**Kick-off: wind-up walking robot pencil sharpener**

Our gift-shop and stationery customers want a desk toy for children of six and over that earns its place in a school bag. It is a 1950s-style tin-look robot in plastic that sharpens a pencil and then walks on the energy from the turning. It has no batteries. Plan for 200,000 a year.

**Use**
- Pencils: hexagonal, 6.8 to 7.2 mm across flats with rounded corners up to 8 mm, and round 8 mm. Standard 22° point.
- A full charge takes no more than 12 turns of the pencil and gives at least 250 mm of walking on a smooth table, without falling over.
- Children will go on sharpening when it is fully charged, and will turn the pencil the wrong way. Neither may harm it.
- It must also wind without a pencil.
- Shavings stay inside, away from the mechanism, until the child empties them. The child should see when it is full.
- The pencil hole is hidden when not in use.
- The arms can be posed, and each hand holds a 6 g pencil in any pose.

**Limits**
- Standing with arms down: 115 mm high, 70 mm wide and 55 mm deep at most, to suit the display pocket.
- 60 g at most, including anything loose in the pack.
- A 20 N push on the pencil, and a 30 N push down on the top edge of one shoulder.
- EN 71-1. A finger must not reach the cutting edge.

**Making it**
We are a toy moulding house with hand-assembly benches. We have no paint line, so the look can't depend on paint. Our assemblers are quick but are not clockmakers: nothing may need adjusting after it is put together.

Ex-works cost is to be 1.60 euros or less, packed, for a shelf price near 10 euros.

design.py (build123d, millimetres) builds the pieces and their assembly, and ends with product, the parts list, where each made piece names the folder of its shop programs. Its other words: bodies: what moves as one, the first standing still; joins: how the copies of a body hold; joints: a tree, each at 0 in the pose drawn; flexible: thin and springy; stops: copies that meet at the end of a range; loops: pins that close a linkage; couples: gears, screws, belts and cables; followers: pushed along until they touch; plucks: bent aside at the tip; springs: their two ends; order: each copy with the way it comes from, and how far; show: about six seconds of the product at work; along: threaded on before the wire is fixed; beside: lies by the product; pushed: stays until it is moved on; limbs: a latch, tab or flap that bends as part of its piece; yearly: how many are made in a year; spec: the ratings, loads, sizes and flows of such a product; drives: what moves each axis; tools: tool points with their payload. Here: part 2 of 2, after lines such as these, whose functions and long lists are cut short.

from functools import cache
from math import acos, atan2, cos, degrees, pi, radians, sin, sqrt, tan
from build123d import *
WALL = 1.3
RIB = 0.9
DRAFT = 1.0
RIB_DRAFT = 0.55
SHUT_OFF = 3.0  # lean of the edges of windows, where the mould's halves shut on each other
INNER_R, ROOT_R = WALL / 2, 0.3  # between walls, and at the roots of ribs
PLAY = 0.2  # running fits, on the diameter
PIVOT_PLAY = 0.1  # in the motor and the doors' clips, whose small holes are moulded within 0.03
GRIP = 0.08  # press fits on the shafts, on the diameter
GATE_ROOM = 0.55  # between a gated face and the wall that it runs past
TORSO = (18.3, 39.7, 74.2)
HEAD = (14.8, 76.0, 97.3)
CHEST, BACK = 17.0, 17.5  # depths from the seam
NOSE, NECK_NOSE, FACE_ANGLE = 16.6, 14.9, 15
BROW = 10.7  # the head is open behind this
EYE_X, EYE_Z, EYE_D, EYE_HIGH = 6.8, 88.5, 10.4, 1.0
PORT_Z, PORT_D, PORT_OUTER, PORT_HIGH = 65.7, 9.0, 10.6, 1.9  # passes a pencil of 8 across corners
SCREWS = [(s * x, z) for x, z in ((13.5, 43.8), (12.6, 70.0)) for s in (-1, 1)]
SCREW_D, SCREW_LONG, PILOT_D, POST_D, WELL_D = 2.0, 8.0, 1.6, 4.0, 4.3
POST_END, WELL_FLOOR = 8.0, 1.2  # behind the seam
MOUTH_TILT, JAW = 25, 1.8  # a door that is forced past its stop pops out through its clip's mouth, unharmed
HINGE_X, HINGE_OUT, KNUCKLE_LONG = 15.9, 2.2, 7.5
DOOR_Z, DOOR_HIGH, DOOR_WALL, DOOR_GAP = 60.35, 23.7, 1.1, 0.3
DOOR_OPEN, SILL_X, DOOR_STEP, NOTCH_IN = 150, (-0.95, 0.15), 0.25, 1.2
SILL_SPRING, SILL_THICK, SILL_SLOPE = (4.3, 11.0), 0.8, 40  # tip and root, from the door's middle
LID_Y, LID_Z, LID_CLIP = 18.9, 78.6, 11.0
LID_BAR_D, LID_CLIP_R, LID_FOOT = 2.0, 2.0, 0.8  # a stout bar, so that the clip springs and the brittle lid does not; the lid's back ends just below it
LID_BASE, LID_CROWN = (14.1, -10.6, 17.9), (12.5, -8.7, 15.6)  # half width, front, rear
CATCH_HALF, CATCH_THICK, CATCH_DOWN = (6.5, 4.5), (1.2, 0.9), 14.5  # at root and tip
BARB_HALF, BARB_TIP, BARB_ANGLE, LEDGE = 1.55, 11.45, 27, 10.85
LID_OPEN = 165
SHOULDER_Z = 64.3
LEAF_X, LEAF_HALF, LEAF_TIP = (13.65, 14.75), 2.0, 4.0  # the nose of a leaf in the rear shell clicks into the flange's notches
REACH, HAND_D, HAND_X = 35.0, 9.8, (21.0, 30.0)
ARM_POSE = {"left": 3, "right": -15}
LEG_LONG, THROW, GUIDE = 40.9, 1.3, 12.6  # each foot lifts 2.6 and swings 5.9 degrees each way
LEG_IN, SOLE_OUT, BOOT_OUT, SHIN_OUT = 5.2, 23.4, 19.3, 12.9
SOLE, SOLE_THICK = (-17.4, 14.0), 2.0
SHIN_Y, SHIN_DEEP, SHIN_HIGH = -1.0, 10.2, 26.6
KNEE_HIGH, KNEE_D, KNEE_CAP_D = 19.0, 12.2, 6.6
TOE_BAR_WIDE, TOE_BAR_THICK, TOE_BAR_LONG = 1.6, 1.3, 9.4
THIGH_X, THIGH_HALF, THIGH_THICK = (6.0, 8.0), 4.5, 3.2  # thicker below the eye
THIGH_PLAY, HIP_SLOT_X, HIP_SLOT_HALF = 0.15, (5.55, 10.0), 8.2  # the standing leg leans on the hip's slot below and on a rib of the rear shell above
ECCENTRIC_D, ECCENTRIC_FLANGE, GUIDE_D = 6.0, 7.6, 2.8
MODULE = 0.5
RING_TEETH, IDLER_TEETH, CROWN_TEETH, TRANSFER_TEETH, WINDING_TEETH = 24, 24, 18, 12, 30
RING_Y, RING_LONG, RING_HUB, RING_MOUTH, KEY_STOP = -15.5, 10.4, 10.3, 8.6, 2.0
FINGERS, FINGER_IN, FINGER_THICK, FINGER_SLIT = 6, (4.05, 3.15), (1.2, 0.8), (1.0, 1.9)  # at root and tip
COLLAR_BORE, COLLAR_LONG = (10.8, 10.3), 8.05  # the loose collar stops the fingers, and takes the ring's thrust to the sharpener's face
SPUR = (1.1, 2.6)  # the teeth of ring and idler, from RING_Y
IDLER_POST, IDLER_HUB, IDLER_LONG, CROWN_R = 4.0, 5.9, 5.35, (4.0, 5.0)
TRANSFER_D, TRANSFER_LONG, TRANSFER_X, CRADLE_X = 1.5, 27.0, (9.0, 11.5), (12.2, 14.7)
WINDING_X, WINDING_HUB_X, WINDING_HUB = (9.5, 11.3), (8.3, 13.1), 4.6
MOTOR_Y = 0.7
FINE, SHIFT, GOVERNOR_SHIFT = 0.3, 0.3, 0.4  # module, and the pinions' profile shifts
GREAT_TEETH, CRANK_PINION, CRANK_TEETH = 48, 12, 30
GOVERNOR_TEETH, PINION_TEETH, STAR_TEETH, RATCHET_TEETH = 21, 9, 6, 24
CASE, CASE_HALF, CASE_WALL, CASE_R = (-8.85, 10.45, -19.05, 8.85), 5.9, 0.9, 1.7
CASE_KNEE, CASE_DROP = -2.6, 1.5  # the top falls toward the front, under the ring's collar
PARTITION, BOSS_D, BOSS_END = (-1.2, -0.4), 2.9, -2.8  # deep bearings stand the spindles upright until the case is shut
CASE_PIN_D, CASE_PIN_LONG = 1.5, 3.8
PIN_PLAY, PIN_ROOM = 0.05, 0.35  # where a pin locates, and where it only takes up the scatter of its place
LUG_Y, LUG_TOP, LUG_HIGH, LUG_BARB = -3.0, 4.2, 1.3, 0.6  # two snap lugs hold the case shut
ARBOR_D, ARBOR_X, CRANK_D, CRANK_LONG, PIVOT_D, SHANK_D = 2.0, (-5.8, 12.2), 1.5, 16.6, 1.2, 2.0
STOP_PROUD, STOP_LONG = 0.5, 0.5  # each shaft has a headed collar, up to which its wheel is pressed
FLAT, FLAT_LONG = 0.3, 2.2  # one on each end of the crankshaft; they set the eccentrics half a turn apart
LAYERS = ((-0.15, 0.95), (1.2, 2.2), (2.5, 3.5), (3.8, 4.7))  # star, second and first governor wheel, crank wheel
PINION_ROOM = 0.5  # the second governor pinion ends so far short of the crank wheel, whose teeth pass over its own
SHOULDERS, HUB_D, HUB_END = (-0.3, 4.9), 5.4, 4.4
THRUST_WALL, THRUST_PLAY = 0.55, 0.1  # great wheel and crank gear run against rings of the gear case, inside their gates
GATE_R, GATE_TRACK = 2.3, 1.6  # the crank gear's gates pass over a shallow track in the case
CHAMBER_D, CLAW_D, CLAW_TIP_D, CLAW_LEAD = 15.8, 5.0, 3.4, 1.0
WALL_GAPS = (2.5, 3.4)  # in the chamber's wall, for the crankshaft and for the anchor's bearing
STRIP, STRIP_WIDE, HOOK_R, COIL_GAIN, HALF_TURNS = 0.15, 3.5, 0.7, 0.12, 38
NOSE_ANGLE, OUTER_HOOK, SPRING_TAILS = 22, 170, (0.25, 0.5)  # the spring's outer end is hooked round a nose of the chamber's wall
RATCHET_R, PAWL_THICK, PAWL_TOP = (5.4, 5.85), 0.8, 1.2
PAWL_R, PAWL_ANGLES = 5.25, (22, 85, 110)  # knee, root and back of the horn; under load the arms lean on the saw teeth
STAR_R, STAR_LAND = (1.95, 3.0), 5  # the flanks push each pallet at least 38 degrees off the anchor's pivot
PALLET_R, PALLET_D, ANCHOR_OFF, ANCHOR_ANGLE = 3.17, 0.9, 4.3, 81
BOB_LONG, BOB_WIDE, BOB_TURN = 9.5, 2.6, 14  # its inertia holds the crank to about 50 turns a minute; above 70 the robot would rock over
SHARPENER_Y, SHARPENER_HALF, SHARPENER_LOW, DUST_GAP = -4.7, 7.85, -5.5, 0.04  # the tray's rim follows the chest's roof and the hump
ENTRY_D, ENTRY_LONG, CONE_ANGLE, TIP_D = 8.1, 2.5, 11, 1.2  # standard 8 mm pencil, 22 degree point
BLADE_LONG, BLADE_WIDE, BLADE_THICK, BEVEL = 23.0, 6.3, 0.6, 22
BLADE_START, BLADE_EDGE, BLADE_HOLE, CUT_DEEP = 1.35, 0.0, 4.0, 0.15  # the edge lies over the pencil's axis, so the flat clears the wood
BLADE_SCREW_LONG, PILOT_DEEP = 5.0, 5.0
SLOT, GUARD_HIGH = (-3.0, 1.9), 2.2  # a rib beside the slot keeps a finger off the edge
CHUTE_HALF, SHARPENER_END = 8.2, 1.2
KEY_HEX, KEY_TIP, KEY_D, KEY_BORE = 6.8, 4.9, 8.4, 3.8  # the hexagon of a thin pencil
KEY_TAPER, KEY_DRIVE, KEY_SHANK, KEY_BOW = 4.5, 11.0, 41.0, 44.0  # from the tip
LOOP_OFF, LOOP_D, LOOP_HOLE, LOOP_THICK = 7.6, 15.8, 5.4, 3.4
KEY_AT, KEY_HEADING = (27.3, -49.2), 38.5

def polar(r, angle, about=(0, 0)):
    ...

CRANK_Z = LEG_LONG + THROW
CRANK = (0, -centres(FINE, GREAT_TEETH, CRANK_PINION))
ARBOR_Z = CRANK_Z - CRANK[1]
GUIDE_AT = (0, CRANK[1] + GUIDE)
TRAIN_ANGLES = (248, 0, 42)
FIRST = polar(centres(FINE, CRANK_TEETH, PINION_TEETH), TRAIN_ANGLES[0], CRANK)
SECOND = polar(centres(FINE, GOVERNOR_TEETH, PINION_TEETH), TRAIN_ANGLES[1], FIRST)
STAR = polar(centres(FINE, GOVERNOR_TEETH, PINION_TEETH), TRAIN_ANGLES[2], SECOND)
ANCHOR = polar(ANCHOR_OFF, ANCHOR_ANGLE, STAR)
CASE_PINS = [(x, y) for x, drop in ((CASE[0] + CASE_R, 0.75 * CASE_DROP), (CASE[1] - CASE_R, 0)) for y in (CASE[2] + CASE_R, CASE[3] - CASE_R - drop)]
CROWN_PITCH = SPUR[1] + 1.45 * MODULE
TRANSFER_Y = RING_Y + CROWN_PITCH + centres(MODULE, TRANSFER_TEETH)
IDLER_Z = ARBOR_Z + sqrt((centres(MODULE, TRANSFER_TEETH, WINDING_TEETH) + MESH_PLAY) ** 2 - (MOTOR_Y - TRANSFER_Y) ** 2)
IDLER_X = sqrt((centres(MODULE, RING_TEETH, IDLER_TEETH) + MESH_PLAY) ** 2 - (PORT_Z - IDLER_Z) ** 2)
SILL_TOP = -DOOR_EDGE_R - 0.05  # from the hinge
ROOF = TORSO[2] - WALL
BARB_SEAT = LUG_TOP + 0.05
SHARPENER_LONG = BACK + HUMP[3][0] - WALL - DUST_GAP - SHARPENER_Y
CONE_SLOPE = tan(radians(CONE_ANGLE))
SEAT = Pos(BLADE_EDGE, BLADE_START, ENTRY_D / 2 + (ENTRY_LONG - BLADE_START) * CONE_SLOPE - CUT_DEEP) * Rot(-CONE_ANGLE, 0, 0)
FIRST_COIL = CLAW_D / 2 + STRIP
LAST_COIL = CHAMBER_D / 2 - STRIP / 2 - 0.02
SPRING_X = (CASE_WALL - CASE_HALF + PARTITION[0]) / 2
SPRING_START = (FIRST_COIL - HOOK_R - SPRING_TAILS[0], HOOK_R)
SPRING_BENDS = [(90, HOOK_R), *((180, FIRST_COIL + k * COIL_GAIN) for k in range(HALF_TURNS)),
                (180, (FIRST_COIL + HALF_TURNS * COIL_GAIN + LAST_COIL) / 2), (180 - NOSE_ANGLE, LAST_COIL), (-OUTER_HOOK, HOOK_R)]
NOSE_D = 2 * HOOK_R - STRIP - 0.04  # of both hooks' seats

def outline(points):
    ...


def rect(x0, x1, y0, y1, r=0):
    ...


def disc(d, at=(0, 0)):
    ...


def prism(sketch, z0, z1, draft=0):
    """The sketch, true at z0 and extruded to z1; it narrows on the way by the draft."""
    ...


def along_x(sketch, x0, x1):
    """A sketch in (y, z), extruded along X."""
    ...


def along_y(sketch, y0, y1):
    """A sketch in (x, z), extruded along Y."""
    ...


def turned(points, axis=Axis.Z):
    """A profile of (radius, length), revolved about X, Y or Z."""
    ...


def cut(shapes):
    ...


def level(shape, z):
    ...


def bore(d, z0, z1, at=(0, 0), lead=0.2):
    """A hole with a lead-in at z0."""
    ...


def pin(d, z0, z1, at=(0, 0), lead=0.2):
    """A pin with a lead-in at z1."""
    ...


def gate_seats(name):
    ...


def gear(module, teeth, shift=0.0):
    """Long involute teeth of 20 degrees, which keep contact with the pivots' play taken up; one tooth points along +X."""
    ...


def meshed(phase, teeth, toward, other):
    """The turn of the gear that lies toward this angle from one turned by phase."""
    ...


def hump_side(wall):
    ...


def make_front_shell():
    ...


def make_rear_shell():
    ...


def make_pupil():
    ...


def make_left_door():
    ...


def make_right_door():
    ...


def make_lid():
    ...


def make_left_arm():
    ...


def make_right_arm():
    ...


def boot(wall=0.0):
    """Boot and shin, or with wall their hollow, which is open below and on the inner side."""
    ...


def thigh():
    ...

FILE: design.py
@cache
def make_left_leg():
    sole = -LEG_LONG
    with BuildPart() as leg:
        add(prism(rect(*SOLE, sole, sole + SOLE_THICK), LEG_IN, SOLE_OUT, RIB_DRAFT))
        fillet(level(leg.part, SOLE_OUT).sort_by(Axis.X)[::3], 1.7)
        fillet([e for f in leg.faces().sort_by(Axis.Y)[:: len(leg.faces()) - 1] for e in f.edges() if e.bounding_box().max.Z > LEG_IN + 1], 0.6)
        add(boot())
        cap = prism(disc(KNEE_CAP_D, (SHIN_Y, sole + KNEE_HIGH)), SHIN_OUT - 0.2, SHIN_OUT + 1, 5)
        add(cap.fillet(0.4, level(cap, SHIN_OUT + 1)))
        add(prism(thigh(), *THIGH_X))
        add(prism(thigh() & rect(-10, 10, sole, -THIGH_HALF), THIGH_X[1], THIGH_X[0] + THIGH_THICK, DRAFT))
        cut(boot(WALL))
        # Two bars reach under the body, so that one foot carries it
        for x in (SOLE[0] + 0.1, SOLE[1] - TOE_BAR_WIDE - 0.1):
            bar = prism(rect(x, x + TOE_BAR_WIDE, sole + 0.02, sole + 0.02 + TOE_BAR_THICK, 0.6), LEG_IN, LEG_IN - TOE_BAR_LONG, RIB_DRAFT)
            add(bar.fillet(0.4, level(bar, LEG_IN - TOE_BAR_LONG)))
        # Eye for the eccentric; slot for the guide boss, through which the arbor passes
        cut(bore(ECCENTRIC_D + PLAY, THIGH_X[1], THIGH_X[0]))
        with BuildSketch(Plane.XY.offset(THIGH_X[0])):
            SlotCenterPoint((0, (GUIDE - CRANK[1]) / 2), (0, GUIDE + THROW + 0.1), GUIDE_D + PLAY)
        extrude(amount=THIGH_X[1] - THIGH_X[0], mode=Mode.SUBTRACT)
    return leg.part


@cache
def make_right_leg():
    with BuildPart() as leg:
        add(make_left_leg().mirror(Plane.XY))
    return leg.part


def crank_flat(z0, z1, grip=0.0):
    return prism(rect(CRANK_D / 2 - FLAT - grip, 2, -2, 2), z0, z1)


@cache
def make_eccentric():
    inner, outer, end = CASE_HALF + THIGH_PLAY, THIGH_X[1] + THIGH_PLAY, CRANK_LONG / 2
    with BuildPart() as eccentric:
        add(pin(ECCENTRIC_D, outer, inner, (0, THROW), 0.3))
        add(prism(disc(ECCENTRIC_FLANGE, (0, THROW)), outer, end + CASE_WALL))
        # The blind bore bottoms on the shaft's end
        cut(bore(CRANK_D - GRIP, inner, end) - crank_flat(end - FLAT_LONG + 0.3, end + 1, GRIP / 2))
    return eccentric.part


def case_outline(inset=0.0):
    front, rear, low, high = CASE
    face = outline([(front, low), (rear, low), (rear, high), (CASE_KNEE, high), (front, high - CASE_DROP)])
    face = face.fillet_2d(CASE_R, face.vertices())
    return Face(face.outer_wire().offset_2d(-inset)) if inset else face


def case_room(*more):
    """The inside of a case half, clear of the corner posts."""
    return case_outline(CASE_WALL + 0.03).cut(*more, *(rect(x - 1.6, x + 1.6, y - 1.6, y + 1.6, 1.5) + rect(x, x + 3 * x / abs(x), y - 1.6, y + 1.6) + rect(x - 1.6, x + 1.6, y, y + 3 * y / abs(y)) for x, y in CASE_PINS))


def on_end_walls(solid):
    """A feature drawn outside X = 0, on the front and on the rear wall of the case."""
    return [Pos(CASE[1], LUG_Y) * solid, Pos(CASE[0], LUG_Y) * solid.mirror(Plane.YZ)]


def pin_seats():
    """One pin locates in a round hole, the opposite one in a slot that points at it; the other two have room all round."""
    first, *free, last = CASE_PINS
    close, wide = CASE_PIN_D + PIN_PLAY, CASE_PIN_D + PIN_ROOM
    slot = rect(-wide / 2, wide / 2, -close / 2, close / 2, CASE_PIN_D / 2)
    way = degrees(atan2(last[1] - first[1], last[0] - first[0]))
    return [disc(close, first), Pos(*last) * Rot(0, 0, way) * slot, *(disc(wide, at) for at in free)]


def shaft_holes(z0, z1):
    return [bore(ARBOR_D + PIVOT_PLAY, z0, z1), bore(CRANK_D + PIVOT_PLAY, z0, z1, CRANK)]


def pivot_holes(z0, z1, lead):
    return [bore(PIVOT_D + PIVOT_PLAY, z0, z1, at, lead) for at in (FIRST, SECOND, STAR, ANCHOR)]


def under_barb():
    """The room for a lug beside its snap arm, from the barb down to the rim; it leans all round."""
    flare = (BARB_SEAT - PARTITION[0]) * tan(radians(SHUT_OFF))
    return prism(rect(0.1, 4, -0.1 - flare, 3), PARTITION[0], BARB_SEAT, SHUT_OFF)


@cache
def make_spring_case():
    rim, floor = PARTITION[0], CASE_WALL - CASE_HALF
    r, room = NOSE_D / 2, NOSE_D / 2 + 1
    pocket = (disc(2 * room) & rect(-3, 3, -3, 0)) + rect(0, room, 0, SPRING_TAILS[1] + 0.3) - disc(NOSE_D) - rect(-3, r, 0, 3)
    with BuildPart() as case:
        add(prism(case_outline(), rim, -CASE_HALF, RIB_DRAFT))
        # Spring chamber, with a pocket round the nose for the spring's outer hook
        cut(prism(disc(CHAMBER_D + 0.08), rim, floor, RIB_DRAFT))
        cut(prism(Rot(0, 0, NOSE_ANGLE) * Pos(LAST_COIL + HOOK_R, 0) * pocket, rim, floor, RIB_DRAFT))
        cut(prism(case_room(disc(CHAMBER_D + 2 * CASE_WALL + 0.1), rect(-10, 12, -5.5, 10)), rim, floor, RIB_DRAFT))
        for (x, y), gap in zip((CRANK, ANCHOR), WALL_GAPS):
            cut(prism(Rot(0, 0, degrees(atan2(y, x))) * rect(CHAMBER_D / 2 - 1, CHAMBER_D / 2 + 2, -gap / 2, gap / 2), rim, floor, RIB_DRAFT))
        cut([prism(disc(1.8, (x - 0.3, y - 0.3)), -CASE_HALF, rim - 1, RIB_DRAFT) for x, y in CASE_PINS if x > 0 and y > 0])  # cores the thick corner
        add([pin(CASE_PIN_D, rim, rim + CASE_PIN_LONG, at, 0.3) for at in CASE_PINS])
        # Snap arms, each on a pad beside the wall; their barbs lie over the gear case's lugs
        root = under_barb().bounding_box().min
        arm = outline([(root.Y - 1, rim), (root.Y, rim), (-0.1, BARB_SEAT), (LUG_BARB, BARB_SEAT), (LUG_BARB, LUG_TOP + 0.3), (-0.3, CASE_HALF - 0.1), (-1.05, CASE_HALF - 0.1)])
        arm = along_x(arm, 0, LUG_HIGH) & prism(rect(root.X, 4, -4, 4), rim, CASE_HALF, SHUT_OFF)
        add(on_end_walls(arm) + on_end_walls(prism(rect(-0.4, LUG_HIGH, -1.8, root.Y), rim, -CASE_HALF, RIB_DRAFT)))
        add(pin(GUIDE_D, -CASE_HALF, -THIGH_X[1], GUIDE_AT, 0.3))
        cut(shaft_holes(floor, -CASE_HALF))
    return case.part


@cache
def make_partition():
    with BuildPart() as plate:
        add(prism(case_outline(), *PARTITION))
        cut([prism(hole, *PARTITION) for hole in (disc(CLAW_D + 0.3), disc(CRANK_D + PIVOT_PLAY, CRANK), *pin_seats())])
        add([pin(BOSS_D, PARTITION[0], BOSS_END, at) for at in (FIRST, SECOND, STAR, ANCHOR)])
        cut(pivot_holes(PARTITION[1], BOSS_END, 0.15))
    return plate.part


@cache
def make_gear_case():
    rim, floor = PARTITION[1], CASE_HALF - CASE_WALL
    with BuildPart() as case:
        add(prism(case_outline(), rim, CASE_HALF, RIB_DRAFT))
        cut(prism(case_room(), rim, floor, RIB_DRAFT))
        cut([prism(seat, rim, PARTITION[0] + CASE_PIN_LONG + 0.6) for seat in pin_seats()])
        cut(bore(CASE_PIN_D + PIN_PLAY, rim, rim + 1, CASE_PINS[0]))
        add(on_end_walls(prism(rect(-0.4, LUG_HIGH, 0, 1.6), rim, LUG_TOP, RIB_DRAFT)))
        add(pin(GUIDE_D, CASE_HALF, THIGH_X[1], GUIDE_AT, 0.3))
        # Track for the crank gear's gates, and the two shafts' bearings with their thrust rings
        cut(prism(disc(2 * GATE_R + GATE_TRACK, CRANK) - disc(2 * GATE_R - GATE_TRACK, CRANK), floor, LAYERS[3][1] + GATE_ROOM))
        for d, at, face in ((ARBOR_D, (0, 0), HUB_END), (CRANK_D, CRANK, LAYERS[3][1])):
            add(prism(disc(d + PIVOT_PLAY + 2 * THRUST_WALL, at), floor, face + THRUST_PLAY))
            cut(bore(d + PIVOT_PLAY, face + THRUST_PLAY, CASE_HALF, at))
        cut(pivot_holes(floor, CASE_HALF, 0.25))
    return case.part


def spring_side(offset):
    """One face of the mainspring's strip, from the inner hook to the outer."""
    spot, heading = polar(SPRING_TAILS[0], 0, SPRING_START), 0
    beside = lambda at, way: polar(offset, way + 90, at)
    edges = [Edge.make_line(beside(SPRING_START, 0), beside(spot, 0))]
    for angle, radius in SPRING_BENDS:
        hand = 90 if angle > 0 else -90
        centre = polar(radius, heading - hand, spot)
        ways = (heading, heading - angle / 2, heading - angle)
        spots = [polar(radius, way + hand, centre) for way in ways]
        edges.append(Edge.make_three_point_arc(*map(beside, spots, ways)))
        spot, heading = spots[-1], ways[-1]
    return [*edges, Edge.make_line(beside(spot, heading), beside(polar(SPRING_TAILS[1], heading, spot), heading))]


@cache
def make_mainspring():
    one, other = spring_side(STRIP / 2), spring_side(-STRIP / 2)
    ends = [Edge.make_line(one[0] @ 0, other[0] @ 0), Edge.make_line(one[-1] @ 1, other[-1] @ 1)]
    with BuildPart() as spring:
        add(prism(Face(Wire(one + other + ends)), -STRIP_WIDE / 2, STRIP_WIDE / 2))
    return spring.part


@cache
def make_pawl():
    low, foot = SHOULDERS[0] + 0.1, CASE_WALL - CASE_HALF + 0.1
    (knee, root, back), reach, inner = PAWL_ANGLES, RATCHET_R[1] - 0.05, PAWL_R - PAWL_THICK
    with BuildPart() as pawl:
        # The cone finds the spring's eye at any turn; in the first winding its hook slides down the flat into the claw
        add(turned([(0, low), (CLAW_D / 2, low), (CLAW_D / 2 - 0.04, foot + CLAW_LEAD), (CLAW_TIP_D / 2, foot), (0, foot)]))
        nose = (FIRST_COIL - HOOK_R, 0)
        claw = rect(SPRING_START[0] - 0.1, 4, 0, 4) - disc(NOSE_D, nose) - rect(0, nose[0], 0, NOSE_D / 2)
        cut(prism(claw.faces().sort_by(SortBy.AREA)[-1], foot, PARTITION[0] - 0.05))
        # Two springy arms, each on a stiff horn
        with BuildSketch(Plane.XY.offset(low)):
            with BuildLine():
                Polyline(polar(inner, knee), polar(reach - PAWL_THICK, 0.6), polar(reach, 0.6), polar(PAWL_R, knee))
                ThreePointArc(polar(PAWL_R, knee), polar(PAWL_R, root), polar(PAWL_R, back))
                Polyline(polar(PAWL_R, back), polar(2, back + 25), polar(2, root - 25), polar(inner - 0.4, root))
                TangentArc(polar(inner - 0.4, root), polar(inner, root - 7), tangent=polar(1, root + 15))
                ThreePointArc(polar(inner, root - 7), polar(inner, 2 * knee), polar(inner, knee))
            arm = make_face()
            add(arm.rotate(Axis.Z, 180))
            Circle(CLAW_D / 2)
        extrude(amount=PAWL_TOP - low)
        seat = PAWL_TOP - STOP_LONG
        cut([prism(disc(ARBOR_D + 2 * STOP_PROUD + 0.1), seat, PAWL_TOP), bore(ARBOR_D - GRIP, seat, foot), *gate_seats("Pawl")])
    return pawl.part


@cache
def make_great_wheel():
    top, step = LAYERS[1][1], 360 / RATCHET_TEETH
    with BuildPart() as wheel:
        add(prism(gear(FINE, GREAT_TEETH, -SHIFT), SHOULDERS[0], top))
        # Saw teeth, whose steep faces the pawl drives
        cut(prism(outline([polar(r, k * step) for k in range(RATCHET_TEETH) for r in RATCHET_R]), SHOULDERS[0], PAWL_TOP + 0.1))
        add(prism(disc(HUB_D), top, HUB_END))
        cut(bore(ARBOR_D + PIVOT_PLAY, PAWL_TOP + 0.1, HUB_END))
    return wheel.part


@cache
def make_crank_gear():
    seat = SHOULDERS[0] + STOP_LONG
    with BuildPart() as wheel:
        add(prism(gear(FINE, CRANK_PINION, SHIFT), seat, LAYERS[3][0]))
        add(prism(gear(FINE, CRANK_TEETH, -GOVERNOR_SHIFT), *LAYERS[3]))
        cut([bore(CRANK_D - GRIP, seat, LAYERS[3][1]), *gate_seats("Crank gear")])
    return wheel.part


def staff():
    """A moulded spindle with a pivot at each end."""
    return [prism(disc(SHANK_D), *SHOULDERS), pin(PIVOT_D, SHOULDERS[0], BOSS_END - 0.2), pin(PIVOT_D, SHOULDERS[1], CASE_HALF - 0.1)]


def governor(wheel, layer, turn=0, end=None):
    """A wheel in its layer, with a pinion that reaches through the next, or as far as end."""
    with BuildPart() as rotor:
        add(staff())
        add(prism(wheel, *LAYERS[layer]))
        add(prism(gear(FINE, PINION_TEETH, GOVERNOR_SHIFT), LAYERS[layer][1], end or LAYERS[layer + 1][1] + 0.1).rotate(Axis.Z, turn))
    return rotor.part


@cache
def make_first_governor_gear():
    return governor(gear(FINE, GOVERNOR_TEETH, -GOVERNOR_SHIFT), 2)


@cache
def make_second_governor_gear():
    return governor(gear(FINE, GOVERNOR_TEETH, -GOVERNOR_SHIFT), 1, end=LAYERS[3][0] - PINION_ROOM)


@cache
def make_star_wheel():
    step = 360 / STAR_TEETH
    tooth = ((STAR_R[1], -STAR_LAND / 2), (STAR_R[1], STAR_LAND / 2), (STAR_R[0], step / 2))
    return governor(outline([polar(r, k * step + a) for k in range(STAR_TEETH) for r, a in tooth]), 0, PHASE["star"] - ANCHOR_ANGLE)


@cache
def make_anchor():
    """The bob lies along +X and swings over the great wheel. The two pallets span one and a half teeth of the star, on whose roots they bank."""
    x, y = polar(PALLET_R, 0.75 * 360 / STAR_TEETH, (-ANCHOR_OFF, 0))
    with BuildPart() as anchor:
        with BuildSketch(Plane.XY.offset(LAYERS[0][0]).rotated((0, 0, -BOB_TURN))):
            for s in (-1, 1):
                knee = (x + 1.2, s * (y - 0.05))
                for a, b in (((x, s * y), knee), (knee, (0, 0))):
                    SlotCenterPoint(((a[0] + b[0]) / 2, (a[1] + b[1]) / 2), b, PALLET_D)
        extrude(amount=LAYERS[0][1] - LAYERS[0][0])
        with BuildSketch(Plane.XY.offset(LAYERS[2][0])):
            Polygon((0, -SHANK_D / 2 + 0.1), (3, -BOB_WIDE / 2), (3, BOB_WIDE / 2), (0, SHANK_D / 2 - 0.1), align=None)
            with Locations(((3 + BOB_LONG) / 2, 0)):
                Rectangle(BOB_LONG - 3, BOB_WIDE)
            with Locations((BOB_LONG, 0)):
                Circle(BOB_WIDE / 2)
        extrude(amount=LAYERS[3][1] - LAYERS[2][0])
        add(staff())
    return anchor.part


def shaft(d, ends, stop):
    """Wire with chamfered ends, and a collar that begins at stop."""
    with BuildPart() as rod:
        add(prism(disc(d), *ends))
        chamfer(rod.edges().filter_by(GeomType.CIRCLE), 0.2)
        add(prism(disc(d + 2 * STOP_PROUD), stop, stop + STOP_LONG))
    return rod.part


@cache
def make_arbor():
    return shaft(ARBOR_D, ARBOR_X, PAWL_TOP - STOP_LONG)


@cache
def make_crankshaft():
    end = CRANK_LONG / 2
    with BuildPart() as rod:
        add(shaft(CRANK_D, (-end, end), SHOULDERS[0]))
        cut([crank_flat(s * (end - FLAT_LONG), s * end) for s in (-1, 1)])
    return rod.part


@cache
def make_transfer_shaft():
    return shaft(TRANSFER_D, (-TRANSFER_LONG / 2, TRANSFER_LONG / 2), TRANSFER_X[0] - STOP_LONG)


@cache
def make_winding_gear():
    with BuildPart() as wheel:
        add(prism(gear(MODULE, WINDING_TEETH, -0.2), *WINDING_X))
        add(prism(disc(WINDING_HUB), *WINDING_HUB_X))
        cut(bore(ARBOR_D - GRIP, WINDING_HUB_X[0], ARBOR_X[1]))  # blind, so that it bottoms on the arbor's end
    return wheel.part


@cache
def make_transfer_pinion():
    with BuildPart() as pinion:
        add(prism(gear(MODULE, TRANSFER_TEETH, 0.2), *TRANSFER_X))
        cut(bore(TRANSFER_D - GRIP, *TRANSFER_X))
    return pinion.part


# ---- Ring and idler: Z runs rearward from the chest wall
def hexagon(flats):
    return outline([polar(flats / sqrt(3), 60 * k) for k in range(6)])


def finger_side(root, tip):
    """The room between the axis and a finger's face, which curves in from root to tip, as (radius, length)."""
    with BuildSketch() as side:
        with BuildLine():
            ThreePointArc((root, SPUR[1]), (root + (tip - root) * 0.27, (SPUR[1] + RING_LONG) / 2), (tip, RING_LONG))
            Polyline((tip, RING_LONG), (0, RING_LONG), (0, SPUR[1]), (root, SPUR[1]))
        make_face()
    return side.face()


def ring_bore():
    """A round mouth, which ends at the stop for the key's shoulder, and then six flats that close in."""
    side = finger_side(*FINGER_IN) + rect(-5, 0, KEY_STOP, RING_LONG) + rect(0, FINGER_IN[0], KEY_STOP, SPUR[1])
    flat = Plane.XZ.location * prism(side, -6, 6)
    room = prism(disc(RING_MOUTH - 0.02), KEY_STOP, RING_LONG, SHUT_OFF)
    for k in range(FINGERS):
        room &= flat.rotate(Axis.Z, 360 * k / FINGERS)
    return room + bore(RING_MOUTH, 0, KEY_STOP, lead=0.1)


@cache
def make_drive_ring():
    back = finger_side(*(r + thick for r, thick in zip(FINGER_IN, FINGER_THICK)))
    slit = along_x(outline([(s * wide / 2, z) for s, wide, z in ((-1, FINGER_SLIT[0], SPUR[1]), (1, FINGER_SLIT[0], SPUR[1]), (1, FINGER_SLIT[1], RING_LONG), (-1, FINGER_SLIT[1], RING_LONG))]), 2, 6)
    with BuildPart() as ring:
        revolve(Plane.XZ * back, Axis.Z)
        cut([slit.rotate(Axis.Z, 360 * (k + 0.5) / FINGERS) for k in range(FINGERS)])
        add([pin(RING_HUB, SPUR[0], 0, lead=0.1), prism(gear(MODULE, RING_TEETH), *SPUR)])
        cut([ring_bore(), *gate_seats("Drive ring")])
    return ring.part


@cache
def make_ring_collar():
    (wide, narrow), end = (d / 2 for d in COLLAR_BORE), SPUR[1] + COLLAR_LONG
    with BuildPart() as collar:
        add(turned([(wide, SPUR[1]), (wide + RIB, SPUR[1]), (narrow + RIB, end), (narrow, end)]))
    return collar.part


@cache
def make_idler_gear():
    tip, flank = CROWN_PITCH + 0.8 * MODULE, tan(radians(22))
    half = lambda z: pi * MODULE / 4 + 0.03 + (z - CROWN_PITCH + 0.1) * flank
    gap = along_x(outline([(s * half(z), z) for s, z in ((-1, SPUR[1]), (1, SPUR[1]), (1, tip + 0.1), (-1, tip + 0.1))]), CROWN_R[0] - 0.3, CROWN_R[1] + 0.3)
    with BuildPart() as idler:
        add(prism(disc(2 * CROWN_R[1]) - disc(2 * CROWN_R[0]), SPUR[1], tip))
        cut([gap.rotate(Axis.Z, 360 * (k + 0.5) / CROWN_TEETH) for k in range(CROWN_TEETH)])
        add(prism(gear(MODULE, IDLER_TEETH), *SPUR))
        add([prism(disc(IDLER_HUB), SPUR[0], 0), prism(disc(IDLER_HUB), SPUR[1], IDLER_LONG)])
        cut([prism(disc(IDLER_POST + PLAY), 0, IDLER_LONG, RIB_DRAFT), *gate_seats("Idler gear")])
    return idler.part


# ---- Sharpener: the pencil runs along +Y from the entry face, with the blade on top
def pencil_room():
    r, tip = ENTRY_D / 2, ENTRY_LONG + (ENTRY_D - TIP_D) / 2 / CONE_SLOPE
    return turned([(0, 0), (r + 0.3, 0), (r, 0.3), (r, ENTRY_LONG), (TIP_D / 2, tip), (0, tip)], Axis.Y)


BLADE_SCREW = SEAT * Pos(BLADE_HOLE, BLADE_LONG / 2)


def blade_pilot():
    """Square to the slanted seat, so it is drilled."""
    return BLADE_SCREW * turned([(0, 0), (PILOT_D / 2, 0), (PILOT_D / 2, -PILOT_DEEP), (0, -PILOT_DEEP - 0.48)])


def sharpener_side():
    """Its outline from the side: just inside the roof of the chest and the hump."""
    roof = lambda y: ROOF - DUST_GAP - abs(y) * tan(radians(DRAFT))
    (z0, y0), (z1, y1), (z2, y2), (z3, y3) = hump_side(WALL)[2:]
    low, gap = PORT_Z + SHARPENER_LOW, DUST_GAP
    points = [(SHARPENER_Y, low), (y0 + (y1 - y0) * (low - z0) / (z1 - z0) - 2 * gap, low), (y1 - gap, z1 + gap), (y2 - gap, z2 - gap), (y3 - gap, z3 - gap),
              *((y, roof(y)) for y in (y3 - gap, 0, SHARPENER_Y))]
    side = outline([(y - SHARPENER_Y, z - PORT_Z) for y, z in points])
    corners = [side.vertices().sort_by_distance((y - SHARPENER_Y, z - PORT_Z))[0] for y, z in ((y1, z1), (y2, z2), (y3, ROOF))]
    return side.fillet_2d(INNER_R, corners)


def above_seat(drop):
    return SEAT * prism(rect(-12, 12, -5, 30), -drop, 15)


@cache
def sharpener_hollow():
    """Cored from below, and open at the rear."""
    side = SHARPENER_HALF - WALL
    with BuildPart() as under:
        add(prism(rect(-side, side, SHARPENER_END, SHARPENER_LONG + 1), SHARPENER_LOW, 3, SHUT_OFF))
        cut(above_seat(2.2))
        r = ENTRY_D / 2 + 1.1
        sleeve = [(0, 0), (r, 0), (r, ENTRY_LONG), (r - (SHARPENER_LONG - 2 - ENTRY_LONG) * CONE_SLOPE, SHARPENER_LONG - 2), (0, SHARPENER_LONG - 2)]
        cut(turned(sleeve, Axis.Y))
        cut(prism(rect(-10, 10, 0, 30), -1.2, 4))
        at = BLADE_SCREW.position
        cut(prism(rect(1.2, side + 1, at.Y - 3.0, at.Y + 1.4), -4.4, 1, -RIB_DRAFT))
    return under.part


@cache
def sharpener_moulding():
    low, high, side, wall = SHARPENER_LOW, ROOF - PORT_Z, SHARPENER_HALF - WALL, SHARPENER_END
    with BuildPart() as body:
        add(prism(rect(-SHARPENER_HALF, SHARPENER_HALF, 0, SHARPENER_LONG, ROOT_R), low, high, RIB_DRAFT) & along_x(sharpener_side(), -10, 10))
        tray = prism(rect(-side, side, wall, SHARPENER_LONG - wall), high, -3, RIB_DRAFT)  # walled all round, and open only to the head
        guard = prism(rect(SLOT[0] - 1.2, SLOT[0], -1, 30), -3, high, RIB_DRAFT) - above_seat(-GUARD_HIGH)
        cut((tray & above_seat(0)) - guard)
        cut((tray & above_seat(0.85) & prism(rect(-10, SLOT[1], -1, 30), -5, 10)) - guard)  # slot for the shaving
        cut(sharpener_hollow())
        cut(pencil_room())
    return body.part


@cache
def make_sharpener_body():
    with BuildPart() as body:
        add(sharpener_moulding())
        cut(blade_pilot())
    return body.part


@cache
def make_blade():
    with BuildPart() as blade:
        with BuildSketch(Plane.XZ):
            Polygon((0, 0), (BLADE_WIDE, 0), (BLADE_WIDE, BLADE_THICK), (BLADE_THICK / tan(radians(BEVEL)), BLADE_THICK), align=None)
        extrude(amount=-BLADE_LONG)
        with Locations((BLADE_HOLE, BLADE_LONG / 2, BLADE_THICK)):
            Hole((SCREW_D + 0.2) / 2)
    return blade.part


def screw(long):
    """Pan head with a cross recess."""
    with BuildPart() as part:
        add(turned([(0, -long), (0.2, -long), (SCREW_D / 2, 1.6 - long), (SCREW_D / 2, 0), (1.9, 0), (1.9, 0.95), (1.3, 1.65), (0, 1.65)]))
        cut([along_y(outline([(-1, 1.65), (-0.3, 0.6), (0.3, 0.6), (1, 1.65)]), -0.22, 0.22).rotate(Axis.Z, a) for a in (0, 90)])
    return part.part


@cache
def make_body_screw():
    return screw(SCREW_LONG)


@cache
def make_blade_screw():
    return screw(BLADE_SCREW_LONG)


# ---- Key: along +X from its tip, the bow lies in XY
def key_bore():
    return Plane.YZ.location * prism(disc(KEY_BORE), 0, KEY_SHANK - 4, RIB_DRAFT)

@cache
def make_key():
    with BuildPart() as key:
        with BuildSketch() as bow:
            with Locations((KEY_BOW, -LOOP_OFF), (KEY_BOW, LOOP_OFF)):
                Circle(LOOP_D / 2)
            fillet(bow.vertices().filter_by(lambda v: abs(v.Y) < 0.01), 2)
            with Locations((KEY_BOW, -LOOP_OFF), (KEY_BOW, LOOP_OFF)):
                Circle(LOOP_HOLE / 2, mode=Mode.SUBTRACT)
        extrude(amount=LOOP_THICK / 2, both=True)
        fillet(level(key.part, LOOP_THICK / 2) + level(key.part, -LOOP_THICK / 2), LOOP_THICK / 2 - 0.15)
        shank = along_x(disc(KEY_D), KEY_DRIVE, KEY_SHANK)
        add(shank.fillet(2.4, shank.faces().sort_by(Axis.X)[-1].edges()))
        add(along_x(hexagon(KEY_HEX), KEY_TAPER, KEY_DRIVE))
        add(Plane.YZ.location * prism(hexagon(KEY_HEX), KEY_TAPER, 0, degrees(atan2((KEY_HEX - KEY_TIP) / 2, KEY_TAPER))))
        cut(key_bore())
    return key.part


PHASE = {"transfer": 180 / TRANSFER_TEETH}
PHASE["ring"] = meshed(0, IDLER_TEETH, degrees(atan2(PORT_Z - IDLER_Z, IDLER_X)), RING_TEETH) % (360 / RING_TEETH)
PHASE["winding"] = meshed(PHASE["transfer"], TRANSFER_TEETH, degrees(atan2(ARBOR_Z - IDLER_Z, MOTOR_Y - TRANSFER_Y)), WINDING_TEETH)
PHASE["crank"] = meshed(0, GREAT_TEETH, -90, CRANK_PINION)
PHASE["first"] = meshed(PHASE["crank"], CRANK_TEETH, TRAIN_ANGLES[0], PINION_TEETH)
PHASE["second"] = meshed(PHASE["first"], GOVERNOR_TEETH, TRAIN_ANGLES[1], PINION_TEETH)
PHASE["star"] = meshed(PHASE["second"], GOVERNOR_TEETH, TRAIN_ANGLES[2], PINION_TEETH)

FORWARD = Plane.XZ.location
REARWARD = Plane((0, 0, 0), x_dir=(-1, 0, 0), z_dir=(0, 1, 0)).location


def across(y, z, turn=0, x=0):
    """The place of a piece whose axis runs across the robot."""
    return Pos(x, y, z) * Plane.YZ.location * Rot(0, 0, turn)


def in_motor(at=(0, 0), turn=0, x=0):
    return across(MOTOR_Y + at[0], ARBOR_Z + at[1], turn, x)


if __name__ == "__main__":
    eye_deep = NOSE + EYE_HIGH - EYE_X * tan(radians(FACE_ANGLE))
    sharpener = Pos(0, SHARPENER_Y, PORT_Z)
    key_roll = degrees(atan2((KEY_D - LOOP_THICK) / 2, LOOP_OFF + (LOOP_D - LOOP_THICK) / 2))
    assembly = Compound(children=[
        FORWARD * make_front_shell(),  # Front shell-1
        REARWARD * make_rear_shell(),  # Rear shell-1
        *[Pos(s * EYE_X, -eye_deep, EYE_Z) * FORWARD * Rot(0, 0, 90 - 90 * s) * make_pupil() for s in (1, -1)],  # Pupil
        Pos(HINGE_X, -CHEST, DOOR_Z) * FORWARD * make_left_door(),  # Left door-1
        Pos(-HINGE_X, -CHEST, DOOR_Z) * FORWARD * make_right_door(),  # Right door-1
        Pos(0, 0, HEAD[2]) * make_lid(),  # Lid-1
        across(0, SHOULDER_Z, ARM_POSE["left"]) * make_left_arm(),  # Left arm-1
        across(0, SHOULDER_Z, ARM_POSE["right"]) * make_right_arm(),  # Right arm-1
        across(MOTOR_Y, CRANK_Z + THROW) * make_left_leg(),  # Left leg-1
        across(MOTOR_Y, CRANK_Z - THROW) * make_right_leg(),  # Right leg-1
        Pos(0, RING_Y, PORT_Z) * REARWARD * Rot(0, 0, PHASE["ring"]) * make_drive_ring(),  # Drive ring-1
        Pos(0, RING_Y, PORT_Z) * REARWARD * make_ring_collar(),  # Ring collar-1
        Pos(IDLER_X, RING_Y, IDLER_Z) * REARWARD * make_idler_gear(),  # Idler gear-1
        across(TRANSFER_Y, IDLER_Z) * make_transfer_shaft(),  # Transfer shaft-1
        across(TRANSFER_Y, IDLER_Z, PHASE["transfer"]) * make_transfer_pinion(),  # Transfer pinion-1
        in_motor(turn=PHASE["winding"]) * make_winding_gear(),  # Winding gear-1
        in_motor() * make_spring_case(),  # Spring case-1
        in_motor() * make_partition(),  # Partition-1
        in_motor() * make_gear_case(),  # Gear case-1
        in_motor(x=SPRING_X) * make_mainspring(),  # Mainspring-1
        in_motor() * make_arbor(),  # Arbor-1
        in_motor() * make_pawl(),  # Pawl-1
        in_motor() * make_great_wheel(),  # Great wheel-1
        in_motor(CRANK) * make_crankshaft(),  # Crankshaft-1
        in_motor(CRANK, PHASE["crank"]) * make_crank_gear(),  # Crank gear-1
        *[in_motor(CRANK) * Rot(turn, 0, 0) * make_eccentric() for turn in (0, 180)],  # Eccentric
        in_motor(FIRST, PHASE["first"]) * make_first_governor_gear(),  # First governor gear-1
        in_motor(SECOND, PHASE["second"]) * make_second_governor_gear(),  # Second governor gear-1
        in_motor(STAR, ANCHOR_ANGLE) * make_star_wheel(),  # Star wheel-1
        in_motor(ANCHOR, ANCHOR_ANGLE + BOB_TURN) * make_anchor(),  # Anchor-1
        sharpener * make_sharpener_body(),  # Sharpener body-1
        sharpener * SEAT * make_blade(),  # Blade-1
        sharpener * BLADE_SCREW * Pos(0, 0, BLADE_THICK) * make_blade_screw(),  # Blade screw-1
        *[Pos(x, POST_END + WELL_FLOOR, z) * REARWARD * make_body_screw() for x, z in SCREWS],  # Body screw
        Pos(*KEY_AT, KEY_D / 2) * Rot(0, 0, KEY_HEADING) * Rot(-key_roll, 0, 0) * make_key(),  # Key-1
    ])

BLACK, RED, WHITE, PALE = "#1d1c1f plastic", "#cf1f26 plastic", "#f2f0ea plastic", "#e4ecb8 plastic"
POM, WIRE = "acetal (POM)", "cold-heading steel C10C"
MADE = {
    "Front shell": ("ABS", BLACK), "Rear shell": ("ABS", BLACK), "Left door": ("ABS", BLACK), "Right door": ("ABS", BLACK),
    "Pupil": ("ABS", "#e6b70f plastic"), "Lid": ("PS", "clear"), "Key": ("ABS", "#80838f plastic"),
    "Left arm": ("ABS", RED), "Right arm": ("ABS", RED), "Left leg": ("ABS", RED), "Right leg": ("ABS", RED),
    "Drive ring": (POM, PALE), "Ring collar": ("ABS", BLACK), "Idler gear": (POM, PALE), "Transfer pinion": (POM, PALE), "Winding gear": (POM, PALE),
    "Spring case": (POM, WHITE), "Partition": (POM, WHITE), "Gear case": (POM, WHITE), "Great wheel": (POM, WHITE),
    "Crank gear": (POM, WHITE), "Eccentric": (POM, WHITE), "First governor gear": (POM, WHITE), "Second governor gear": (POM, WHITE),
    "Star wheel": (POM, WHITE), "Anchor": (POM, WHITE), "Sharpener body": ("ABS", WHITE),
    "Mainspring": ("spring steel", "steel"), "Blade": ("tool steel O1", "steel"),  # O1 stands for a plain high-carbon strip
    "Arbor": (WIRE, "nickel"), "Crankshaft": (WIRE, "nickel"), "Transfer shaft": (WIRE, "nickel"),
}
X, Y, Z = [1, 0, 0], [0, 1, 0], [0, 0, 1]
LEFT, RIGHT, AHEAD, BEHIND = X, [-1, 0, 0], [0, -1, 0], Y
SIDES, ENDS = (("left", 1), ("right", -1)), (("upper", 1), ("lower", -1))
SEAT_UP = [0, sin(radians(CONE_ANGLE)), cos(radians(CONE_ANGLE))]
RUN = 270
WIND = RUN * WINDING_TEETH / CROWN_TEETH * IDLER_TEETH / RING_TEETH
STAR_RATIO = GREAT_TEETH / CRANK_PINION * CRANK_TEETH / PINION_TEETH * (GOVERNOR_TEETH / PINION_TEETH) ** 2


def motor_point(at=(0, 0), x=0):
    return [x, MOTOR_Y + at[0], ARBOR_Z + at[1]]


def hinge(name, at, axis, on="frame", **more):
    return {"name": name, "type": "hinge", "on": on, "moves": name, "at": at, "axis": axis, **more}


def finger(k):
    """A finger of the drive ring, which opens as far as a round pencil of 8 asks."""
    way = 360 * k / FINGERS
    spots = [polar(r, way + a) for r, a in ((FINGER_IN[1] + 0.1, 16), (FINGER_IN[1] + 0.1, -16), (FINGER_IN[1] - 0.1, 0), (5.3, 0), (5.3, 25), (5.3, -25), (4.4, 24), (4.4, -24))]
    xs, ys = zip(*spots)
    (x, z), (out_x, out_z) = (polar(r, way + PHASE["ring"]) for r in (FINGER_IN[0] + FINGER_THICK[0] / 2, 1))
    return {"name": f"finger {k + 1}", "of": "Drive ring-1", "box": [[min(xs), min(ys), SPUR[1] + 0.05], [max(xs), max(ys), RING_LONG + 0.1]],
            "at": [-x, RING_Y + SPUR[1], PORT_Z + z], "axis": [out_z, 0, out_x], "range": [0, degrees((4 - FINGER_IN[1]) / (RING_LONG - SPUR[1]))]}


def sill(name, s, up):
    x, (tip, root), top = s * (HINGE_X + sum(SILL_X) / 2), SILL_SPRING, CHEST + HINGE_OUT + SILL_TOP
    low, high = sorted((DOOR_Z + up * (tip - 0.1), DOOR_Z + up * root))
    return {"name": name, "of": "Front shell-1", "box": [[x - 0.6, low, top - SILL_THICK - 0.1], [x + 0.6, high, top + 0.1]],
            "at": [x, SILL_THICK / 2 - top, DOOR_Z + up * root], "axis": [up, 0, 0], "range": [0, 3.9]}


def put(copies, way=None, travel=None, **more):
    return {"put": copies.split(", "), **({"from": way, "travel": travel} if way else {}), **more}


product = {
    "name": "Wind-up",
    "yearly": 200000,
    "pieces": {
        **{name: {"folder": name.lower().replace(" ", "_"), "material": material, "finish": finish} for name, (material, finish) in MADE.items()},
        "Pawl": {"folder": "pawl", "material": POM, "finish": WHITE, "flexible": True},
        "Body screw": {"bought": "TAPPING 2x8"},
        "Blade screw": {"bought": "TAPPING 2x5"},
    },
    "bodies": {
        "frame": ["Front shell-1"],
        "ring": ["Drive ring-1", "Ring collar-1"],
        "idler": ["Idler gear-1"],
        "transfer": ["Transfer shaft-1", "Transfer pinion-1"],
        "arbor": ["Arbor-1", "Pawl-1", "Winding gear-1"],
        "great wheel": ["Great wheel-1"],
        "crank": ["Crankshaft-1", "Crank gear-1", "Eccentric-1", "Eccentric-2"],
        "first governor": ["First governor gear-1"],
        "second governor": ["Second governor gear-1"],
        "star": ["Star wheel-1"],
        "anchor": ["Anchor-1"],
        "left leg": ["Left leg-1"], "right leg": ["Right leg-1"],
        "left arm": ["Left arm-1"], "right arm": ["Right arm-1"],
        "left door": ["Left door-1"], "right door": ["Right door-1"],
        "lid": ["Lid-1"],
    },
    "joins": [
        ["Pupil-1", "Front shell-1", "glue"], ["Pupil-2", "Front shell-1", "glue"],
        ["Transfer pinion-1", "Transfer shaft-1", "press"], ["Pawl-1", "Arbor-1", "press"], ["Winding gear-1", "Arbor-1", "press"],
        ["Crank gear-1", "Crankshaft-1", "press"], ["Eccentric-1", "Crankshaft-1", "press"], ["Eccentric-2", "Crankshaft-1", "press"],
        ["Gear case-1", "Spring case-1", "snap"],
    ],
    "joints": [
        hinge("ring", [0, RING_Y + SPUR[0] / 2, PORT_Z], Y),
        hinge("idler", [IDLER_X, RING_Y + IDLER_LONG / 2, IDLER_Z], Y),
        hinge("transfer", [0, TRANSFER_Y, IDLER_Z], X),
        hinge("arbor", motor_point(), X),
        hinge("great wheel", motor_point(x=3), X),
        hinge("crank", motor_point(CRANK), X),
        hinge("first governor", motor_point(FIRST, 2), X),
        hinge("second governor", motor_point(SECOND, 2), X),
        hinge("star", motor_point(STAR, 2), X),
        hinge("anchor", motor_point(ANCHOR, 2), X, range=[-15, 15]),
        hinge("left leg", [sum(THIGH_X) / 2, MOTOR_Y, CRANK_Z + THROW], X, on="crank"),
        hinge("right leg", [-sum(THIGH_X) / 2, MOTOR_Y, CRANK_Z - THROW], X, on="crank"),
        hinge("left arm", [TORSO[0] - WALL / 2, 0, SHOULDER_Z], X, holds_by=["Left arm-1", "Rear shell-1"]),
        hinge("right arm", [WALL / 2 - TORSO[0], 0, SHOULDER_Z], X, holds_by=["Right arm-1", "Rear shell-1"]),
        hinge("left door", [HINGE_X, -CHEST - HINGE_OUT, DOOR_Z], Z, range=[0, DOOR_OPEN], holds_by=["Left door-1", "left upper sill"]),
        hinge("right door", [-HINGE_X, -CHEST - HINGE_OUT, DOOR_Z], [0, 0, -1], range=[0, DOOR_OPEN], holds_by=["Right door-1", "right upper sill"]),
        hinge("lid", [0, LID_Y, LID_Z], RIGHT, range=[0, LID_OPEN], holds_by="hand"),  # its catch holds it shut; open, it lies on its stop
    ],
    "stops": [
        *({"joint": f"{side.lower()} door", "at": at, "between": [f"{side} door-1", "Front shell-1"]} for side in ("Left", "Right") for at in (0, DOOR_OPEN)),
        {"joint": "lid", "at": 0, "between": ["Lid-1", "Front shell-1"]},
        {"joint": "lid", "at": LID_OPEN, "between": ["Lid-1", "Rear shell-1"]},
    ],
    "loops": [{"between": [f"{side} leg", "frame"], "type": "slot", "at": motor_point(GUIDE_AT, s * sum(THIGH_X) / 2), "axis": X, "along": Z} for side, s in SIDES],
    "couples": [
        {"follows": "idler", "drive": "ring", "ratio": -RING_TEETH / IDLER_TEETH, "between": ["Idler gear-1", "Drive ring-1"]},
        {"follows": "transfer", "drive": "idler", "ratio": CROWN_TEETH / TRANSFER_TEETH, "between": ["Transfer pinion-1", "Idler gear-1"]},
        {"follows": "arbor", "drive": "transfer", "ratio": -TRANSFER_TEETH / WINDING_TEETH, "between": ["Winding gear-1", "Transfer pinion-1"]},
        # The spring drives this train from the great wheel, and the star only sets its pace; here it is listed from the star
        {"follows": "second governor", "drive": "star", "ratio": -PINION_TEETH / GOVERNOR_TEETH, "between": ["Second governor gear-1", "Star wheel-1"]},
        {"follows": "first governor", "drive": "second governor", "ratio": -PINION_TEETH / GOVERNOR_TEETH, "between": ["First governor gear-1", "Second governor gear-1"]},
        {"follows": "crank", "drive": "first governor", "ratio": -PINION_TEETH / CRANK_TEETH, "between": ["Crank gear-1", "First governor gear-1"]},
        {"follows": "great wheel", "drive": "crank", "ratio": -CRANK_PINION / GREAT_TEETH, "between": ["Great wheel-1", "Crank gear-1"]},
    ],
    "followers": [{"joint": "anchor", "between": ["Anchor-1", "Star wheel-1"], "pushed": True}, {"joint": "lid catch", "between": ["lid catch", "Front shell-1"], "toward": -1},
                  *({"joint": f"{side} shoulder leaf", "between": [f"{side} shoulder leaf", f"{side.title()} arm-1"], "toward": -1} for side, s in SIDES),
                  *({"joint": f"{side} {end} sill", "between": [f"{side} {end} sill", f"{side.title()} door-1"], "toward": -1} for side, s in SIDES for end, up in ENDS)],
    "limbs": [{"name": "lid catch", "of": "Lid-1", "box": [[-CATCH_HALF[0] - 0.1, -BARB_TIP - 0.3, -CATCH_DOWN - 2.5], [CATCH_HALF[0] + 0.1, -BROW + 2, -0.05]],
               "at": [0, LID_BASE[1] + CATCH_THICK[0] / 2, HEAD[2]], "axis": X, "range": [0, 2.8]},
              *({"name": f"{side} shoulder leaf", "of": "Rear shell-1", "at": [s * sum(LEAF_X) / 2, BACK - WALL, SHOULDER_Z], "axis": [0, 0, -s], "range": [0, 4],
                 "box": [[-s * sum(LEAF_X) / 2 - 1.4, SHOULDER_Z - LEAF_HALF - 0.3, LEAF_TIP - 0.5], [-s * sum(LEAF_X) / 2 + 1.4, SHOULDER_Z + LEAF_HALF + 0.3, BACK - WALL - 0.1]]} for side, s in SIDES),
              *(finger(k) for k in range(FINGERS)),
              *(sill(f"{side} {end} sill", s, up) for side, s in SIDES for end, up in ENDS),
              # Hooks and clip spring only while doors and lid are snapped in
              *({"name": f"{side} hook", "of": "Front shell-1", "at": [s * (HINGE_X + JAW - 0.5), -CHEST, DOOR_Z], "axis": [0, 0, s], "range": [0, 4],
                 "box": [[s * (HINGE_X + 0.85) - 1.1, DOOR_Z - KNUCKLE_LONG / 2 + 0.005, CHEST + 0.05], [s * (HINGE_X + 0.85) + 1.1, DOOR_Z + KNUCKLE_LONG / 2 - 0.005, CHEST + 5]]} for side, s in SIDES),
              {"name": "lid clip", "of": "Rear shell-1", "at": [0, LID_Y, LID_Z - LID_CLIP_R + 0.5], "axis": RIGHT, "range": [0, 5],
               "box": [[-LID_CLIP / 2 - 0.1, LID_Z - LID_CLIP_R - 0.15, LID_Y + 0.05], [LID_CLIP / 2 + 0.1, LID_Z + LID_CLIP_R, LID_Y + LID_CLIP_R + 0.15]]}],
    # A one-way clutch: the pawl slips in winding and drives the great wheel on release
    "plucks": [["Pawl-1", "Great wheel-1"]],
    "springs": [{"copy": "Mainspring-1", "from": ["frame", motor_point(polar(LAST_COIL + HOOK_R, NOSE_ANGLE), SPRING_X)], "to": ["arbor", motor_point(SPRING_START, SPRING_X)]}],
    "order": [
        put("Front shell-1"),
        put("Pupil-1, Pupil-2", AHEAD, 8),
        *(put(f"{side} door-1", path=[[*polar(3, -90 - s * MOUTH_TILT), 0], [0, -10, 0]], turn={"at": [s * HINGE_X, -CHEST - HINGE_OUT, DOOR_Z], "axis": [0, 0, s], "angle": 90}) for side, s in (("Left", 1), ("Right", -1))),
        {"group": "ring", "steps": [put("Drive ring-1"), put("Ring collar-1", BEHIND, 12)]},
        put("Idler gear-1", BEHIND, 30),
        put("@ring", BEHIND, 30),
        {"group": "transfer", "steps": [put("Transfer shaft-1"), put("Transfer pinion-1", LEFT, 8)]},
        put("@transfer", BEHIND, 25),
        {"group": "arbor", "steps": [put("Arbor-1"), put("Pawl-1", RIGHT, 10)]},
        {"group": "crank", "steps": [put("Crankshaft-1"), put("Crank gear-1", LEFT, 12)]},
        {"group": "motor", "steps": [
            put("Spring case-1"), put("Mainspring-1", LEFT, 10), put("Partition-1", LEFT, 8),
            put("@arbor", LEFT, 12), put("Great wheel-1", LEFT, 15), put("Star wheel-1", LEFT, 15), put("Anchor-1", LEFT, 15),
            put("Second governor gear-1", LEFT, 15), put("First governor gear-1", LEFT, 15), put("@crank", LEFT, 22), put("Gear case-1", LEFT, 15),
            put("Left leg-1", LEFT, 20), put("Right leg-1", RIGHT, 20), put("Eccentric-1", LEFT, 20), put("Eccentric-2", RIGHT, 20), put("Winding gear-1", LEFT, 20)]},
        put("@motor", BEHIND, 40),
        {"group": "sharpener", "steps": [put("Sharpener body-1"), put("Blade-1", Z, 12), put("Blade screw-1", SEAT_UP, 12)]},
        put("@sharpener", BEHIND, 30),
        put("Left arm-1, Right arm-1", BEHIND, 35),
        {"group": "back", "steps": [put("Rear shell-1"), put("Lid-1", Z, 25)]},
        put("@back", BEHIND, 35),
        put("Body screw-1, Body screw-2, Body screw-3, Body screw-4", BEHIND, 25),
        put("Key-1", Z, 20),
    ],
    "show": [
        {"move": {"left door": 100, "right door": 100}, "seconds": 0.7},
        {"move": {"ring": WIND}, "seconds": 1.2, "steady": True},
        {"move": {"left door": 0, "right door": 0, "left arm": -60, "right arm": -165}, "seconds": 0.8},
        {"move": {"ring": 0, "star": -RUN * STAR_RATIO}, "seconds": 3, "steady": True},
        {"move": {"lid": 100, "left arm": 0, "right arm": 0}, "seconds": 0.8},
    ],
    "beside": ["Key-1"],
    # The mainspring gives 18 N mm at its 6.3 turns; one winding walks the robot about 300 mm.
    "drives": [{"joint": "arbor", "by": ["Spring case-1", "Pawl-1"], "rated": 0.009, "peak": 0.018, "speed": 75, "brake": False}],
    "tools": [{"on": f"{side.title()} arm-1", "at": [s * sum(HAND_X) / 2, *polar(REACH, ARM_POSE[side] - 90, (0, SHOULDER_Z))], "payload_kg": 0.006} for side, s in SIDES],
    "spec": {"grams": 51.6, "loads": [{"on": "Sharpener body-1", "newtons": 20, "way": Y, "at": [0, SHARPENER_Y + 10, PORT_Z]},
                                      {"on": "Front shell-1", "newtons": 30, "way": [0, 0, -1], "at": [TORSO[0] - 2, -2, TORSO[2]]}]},
}
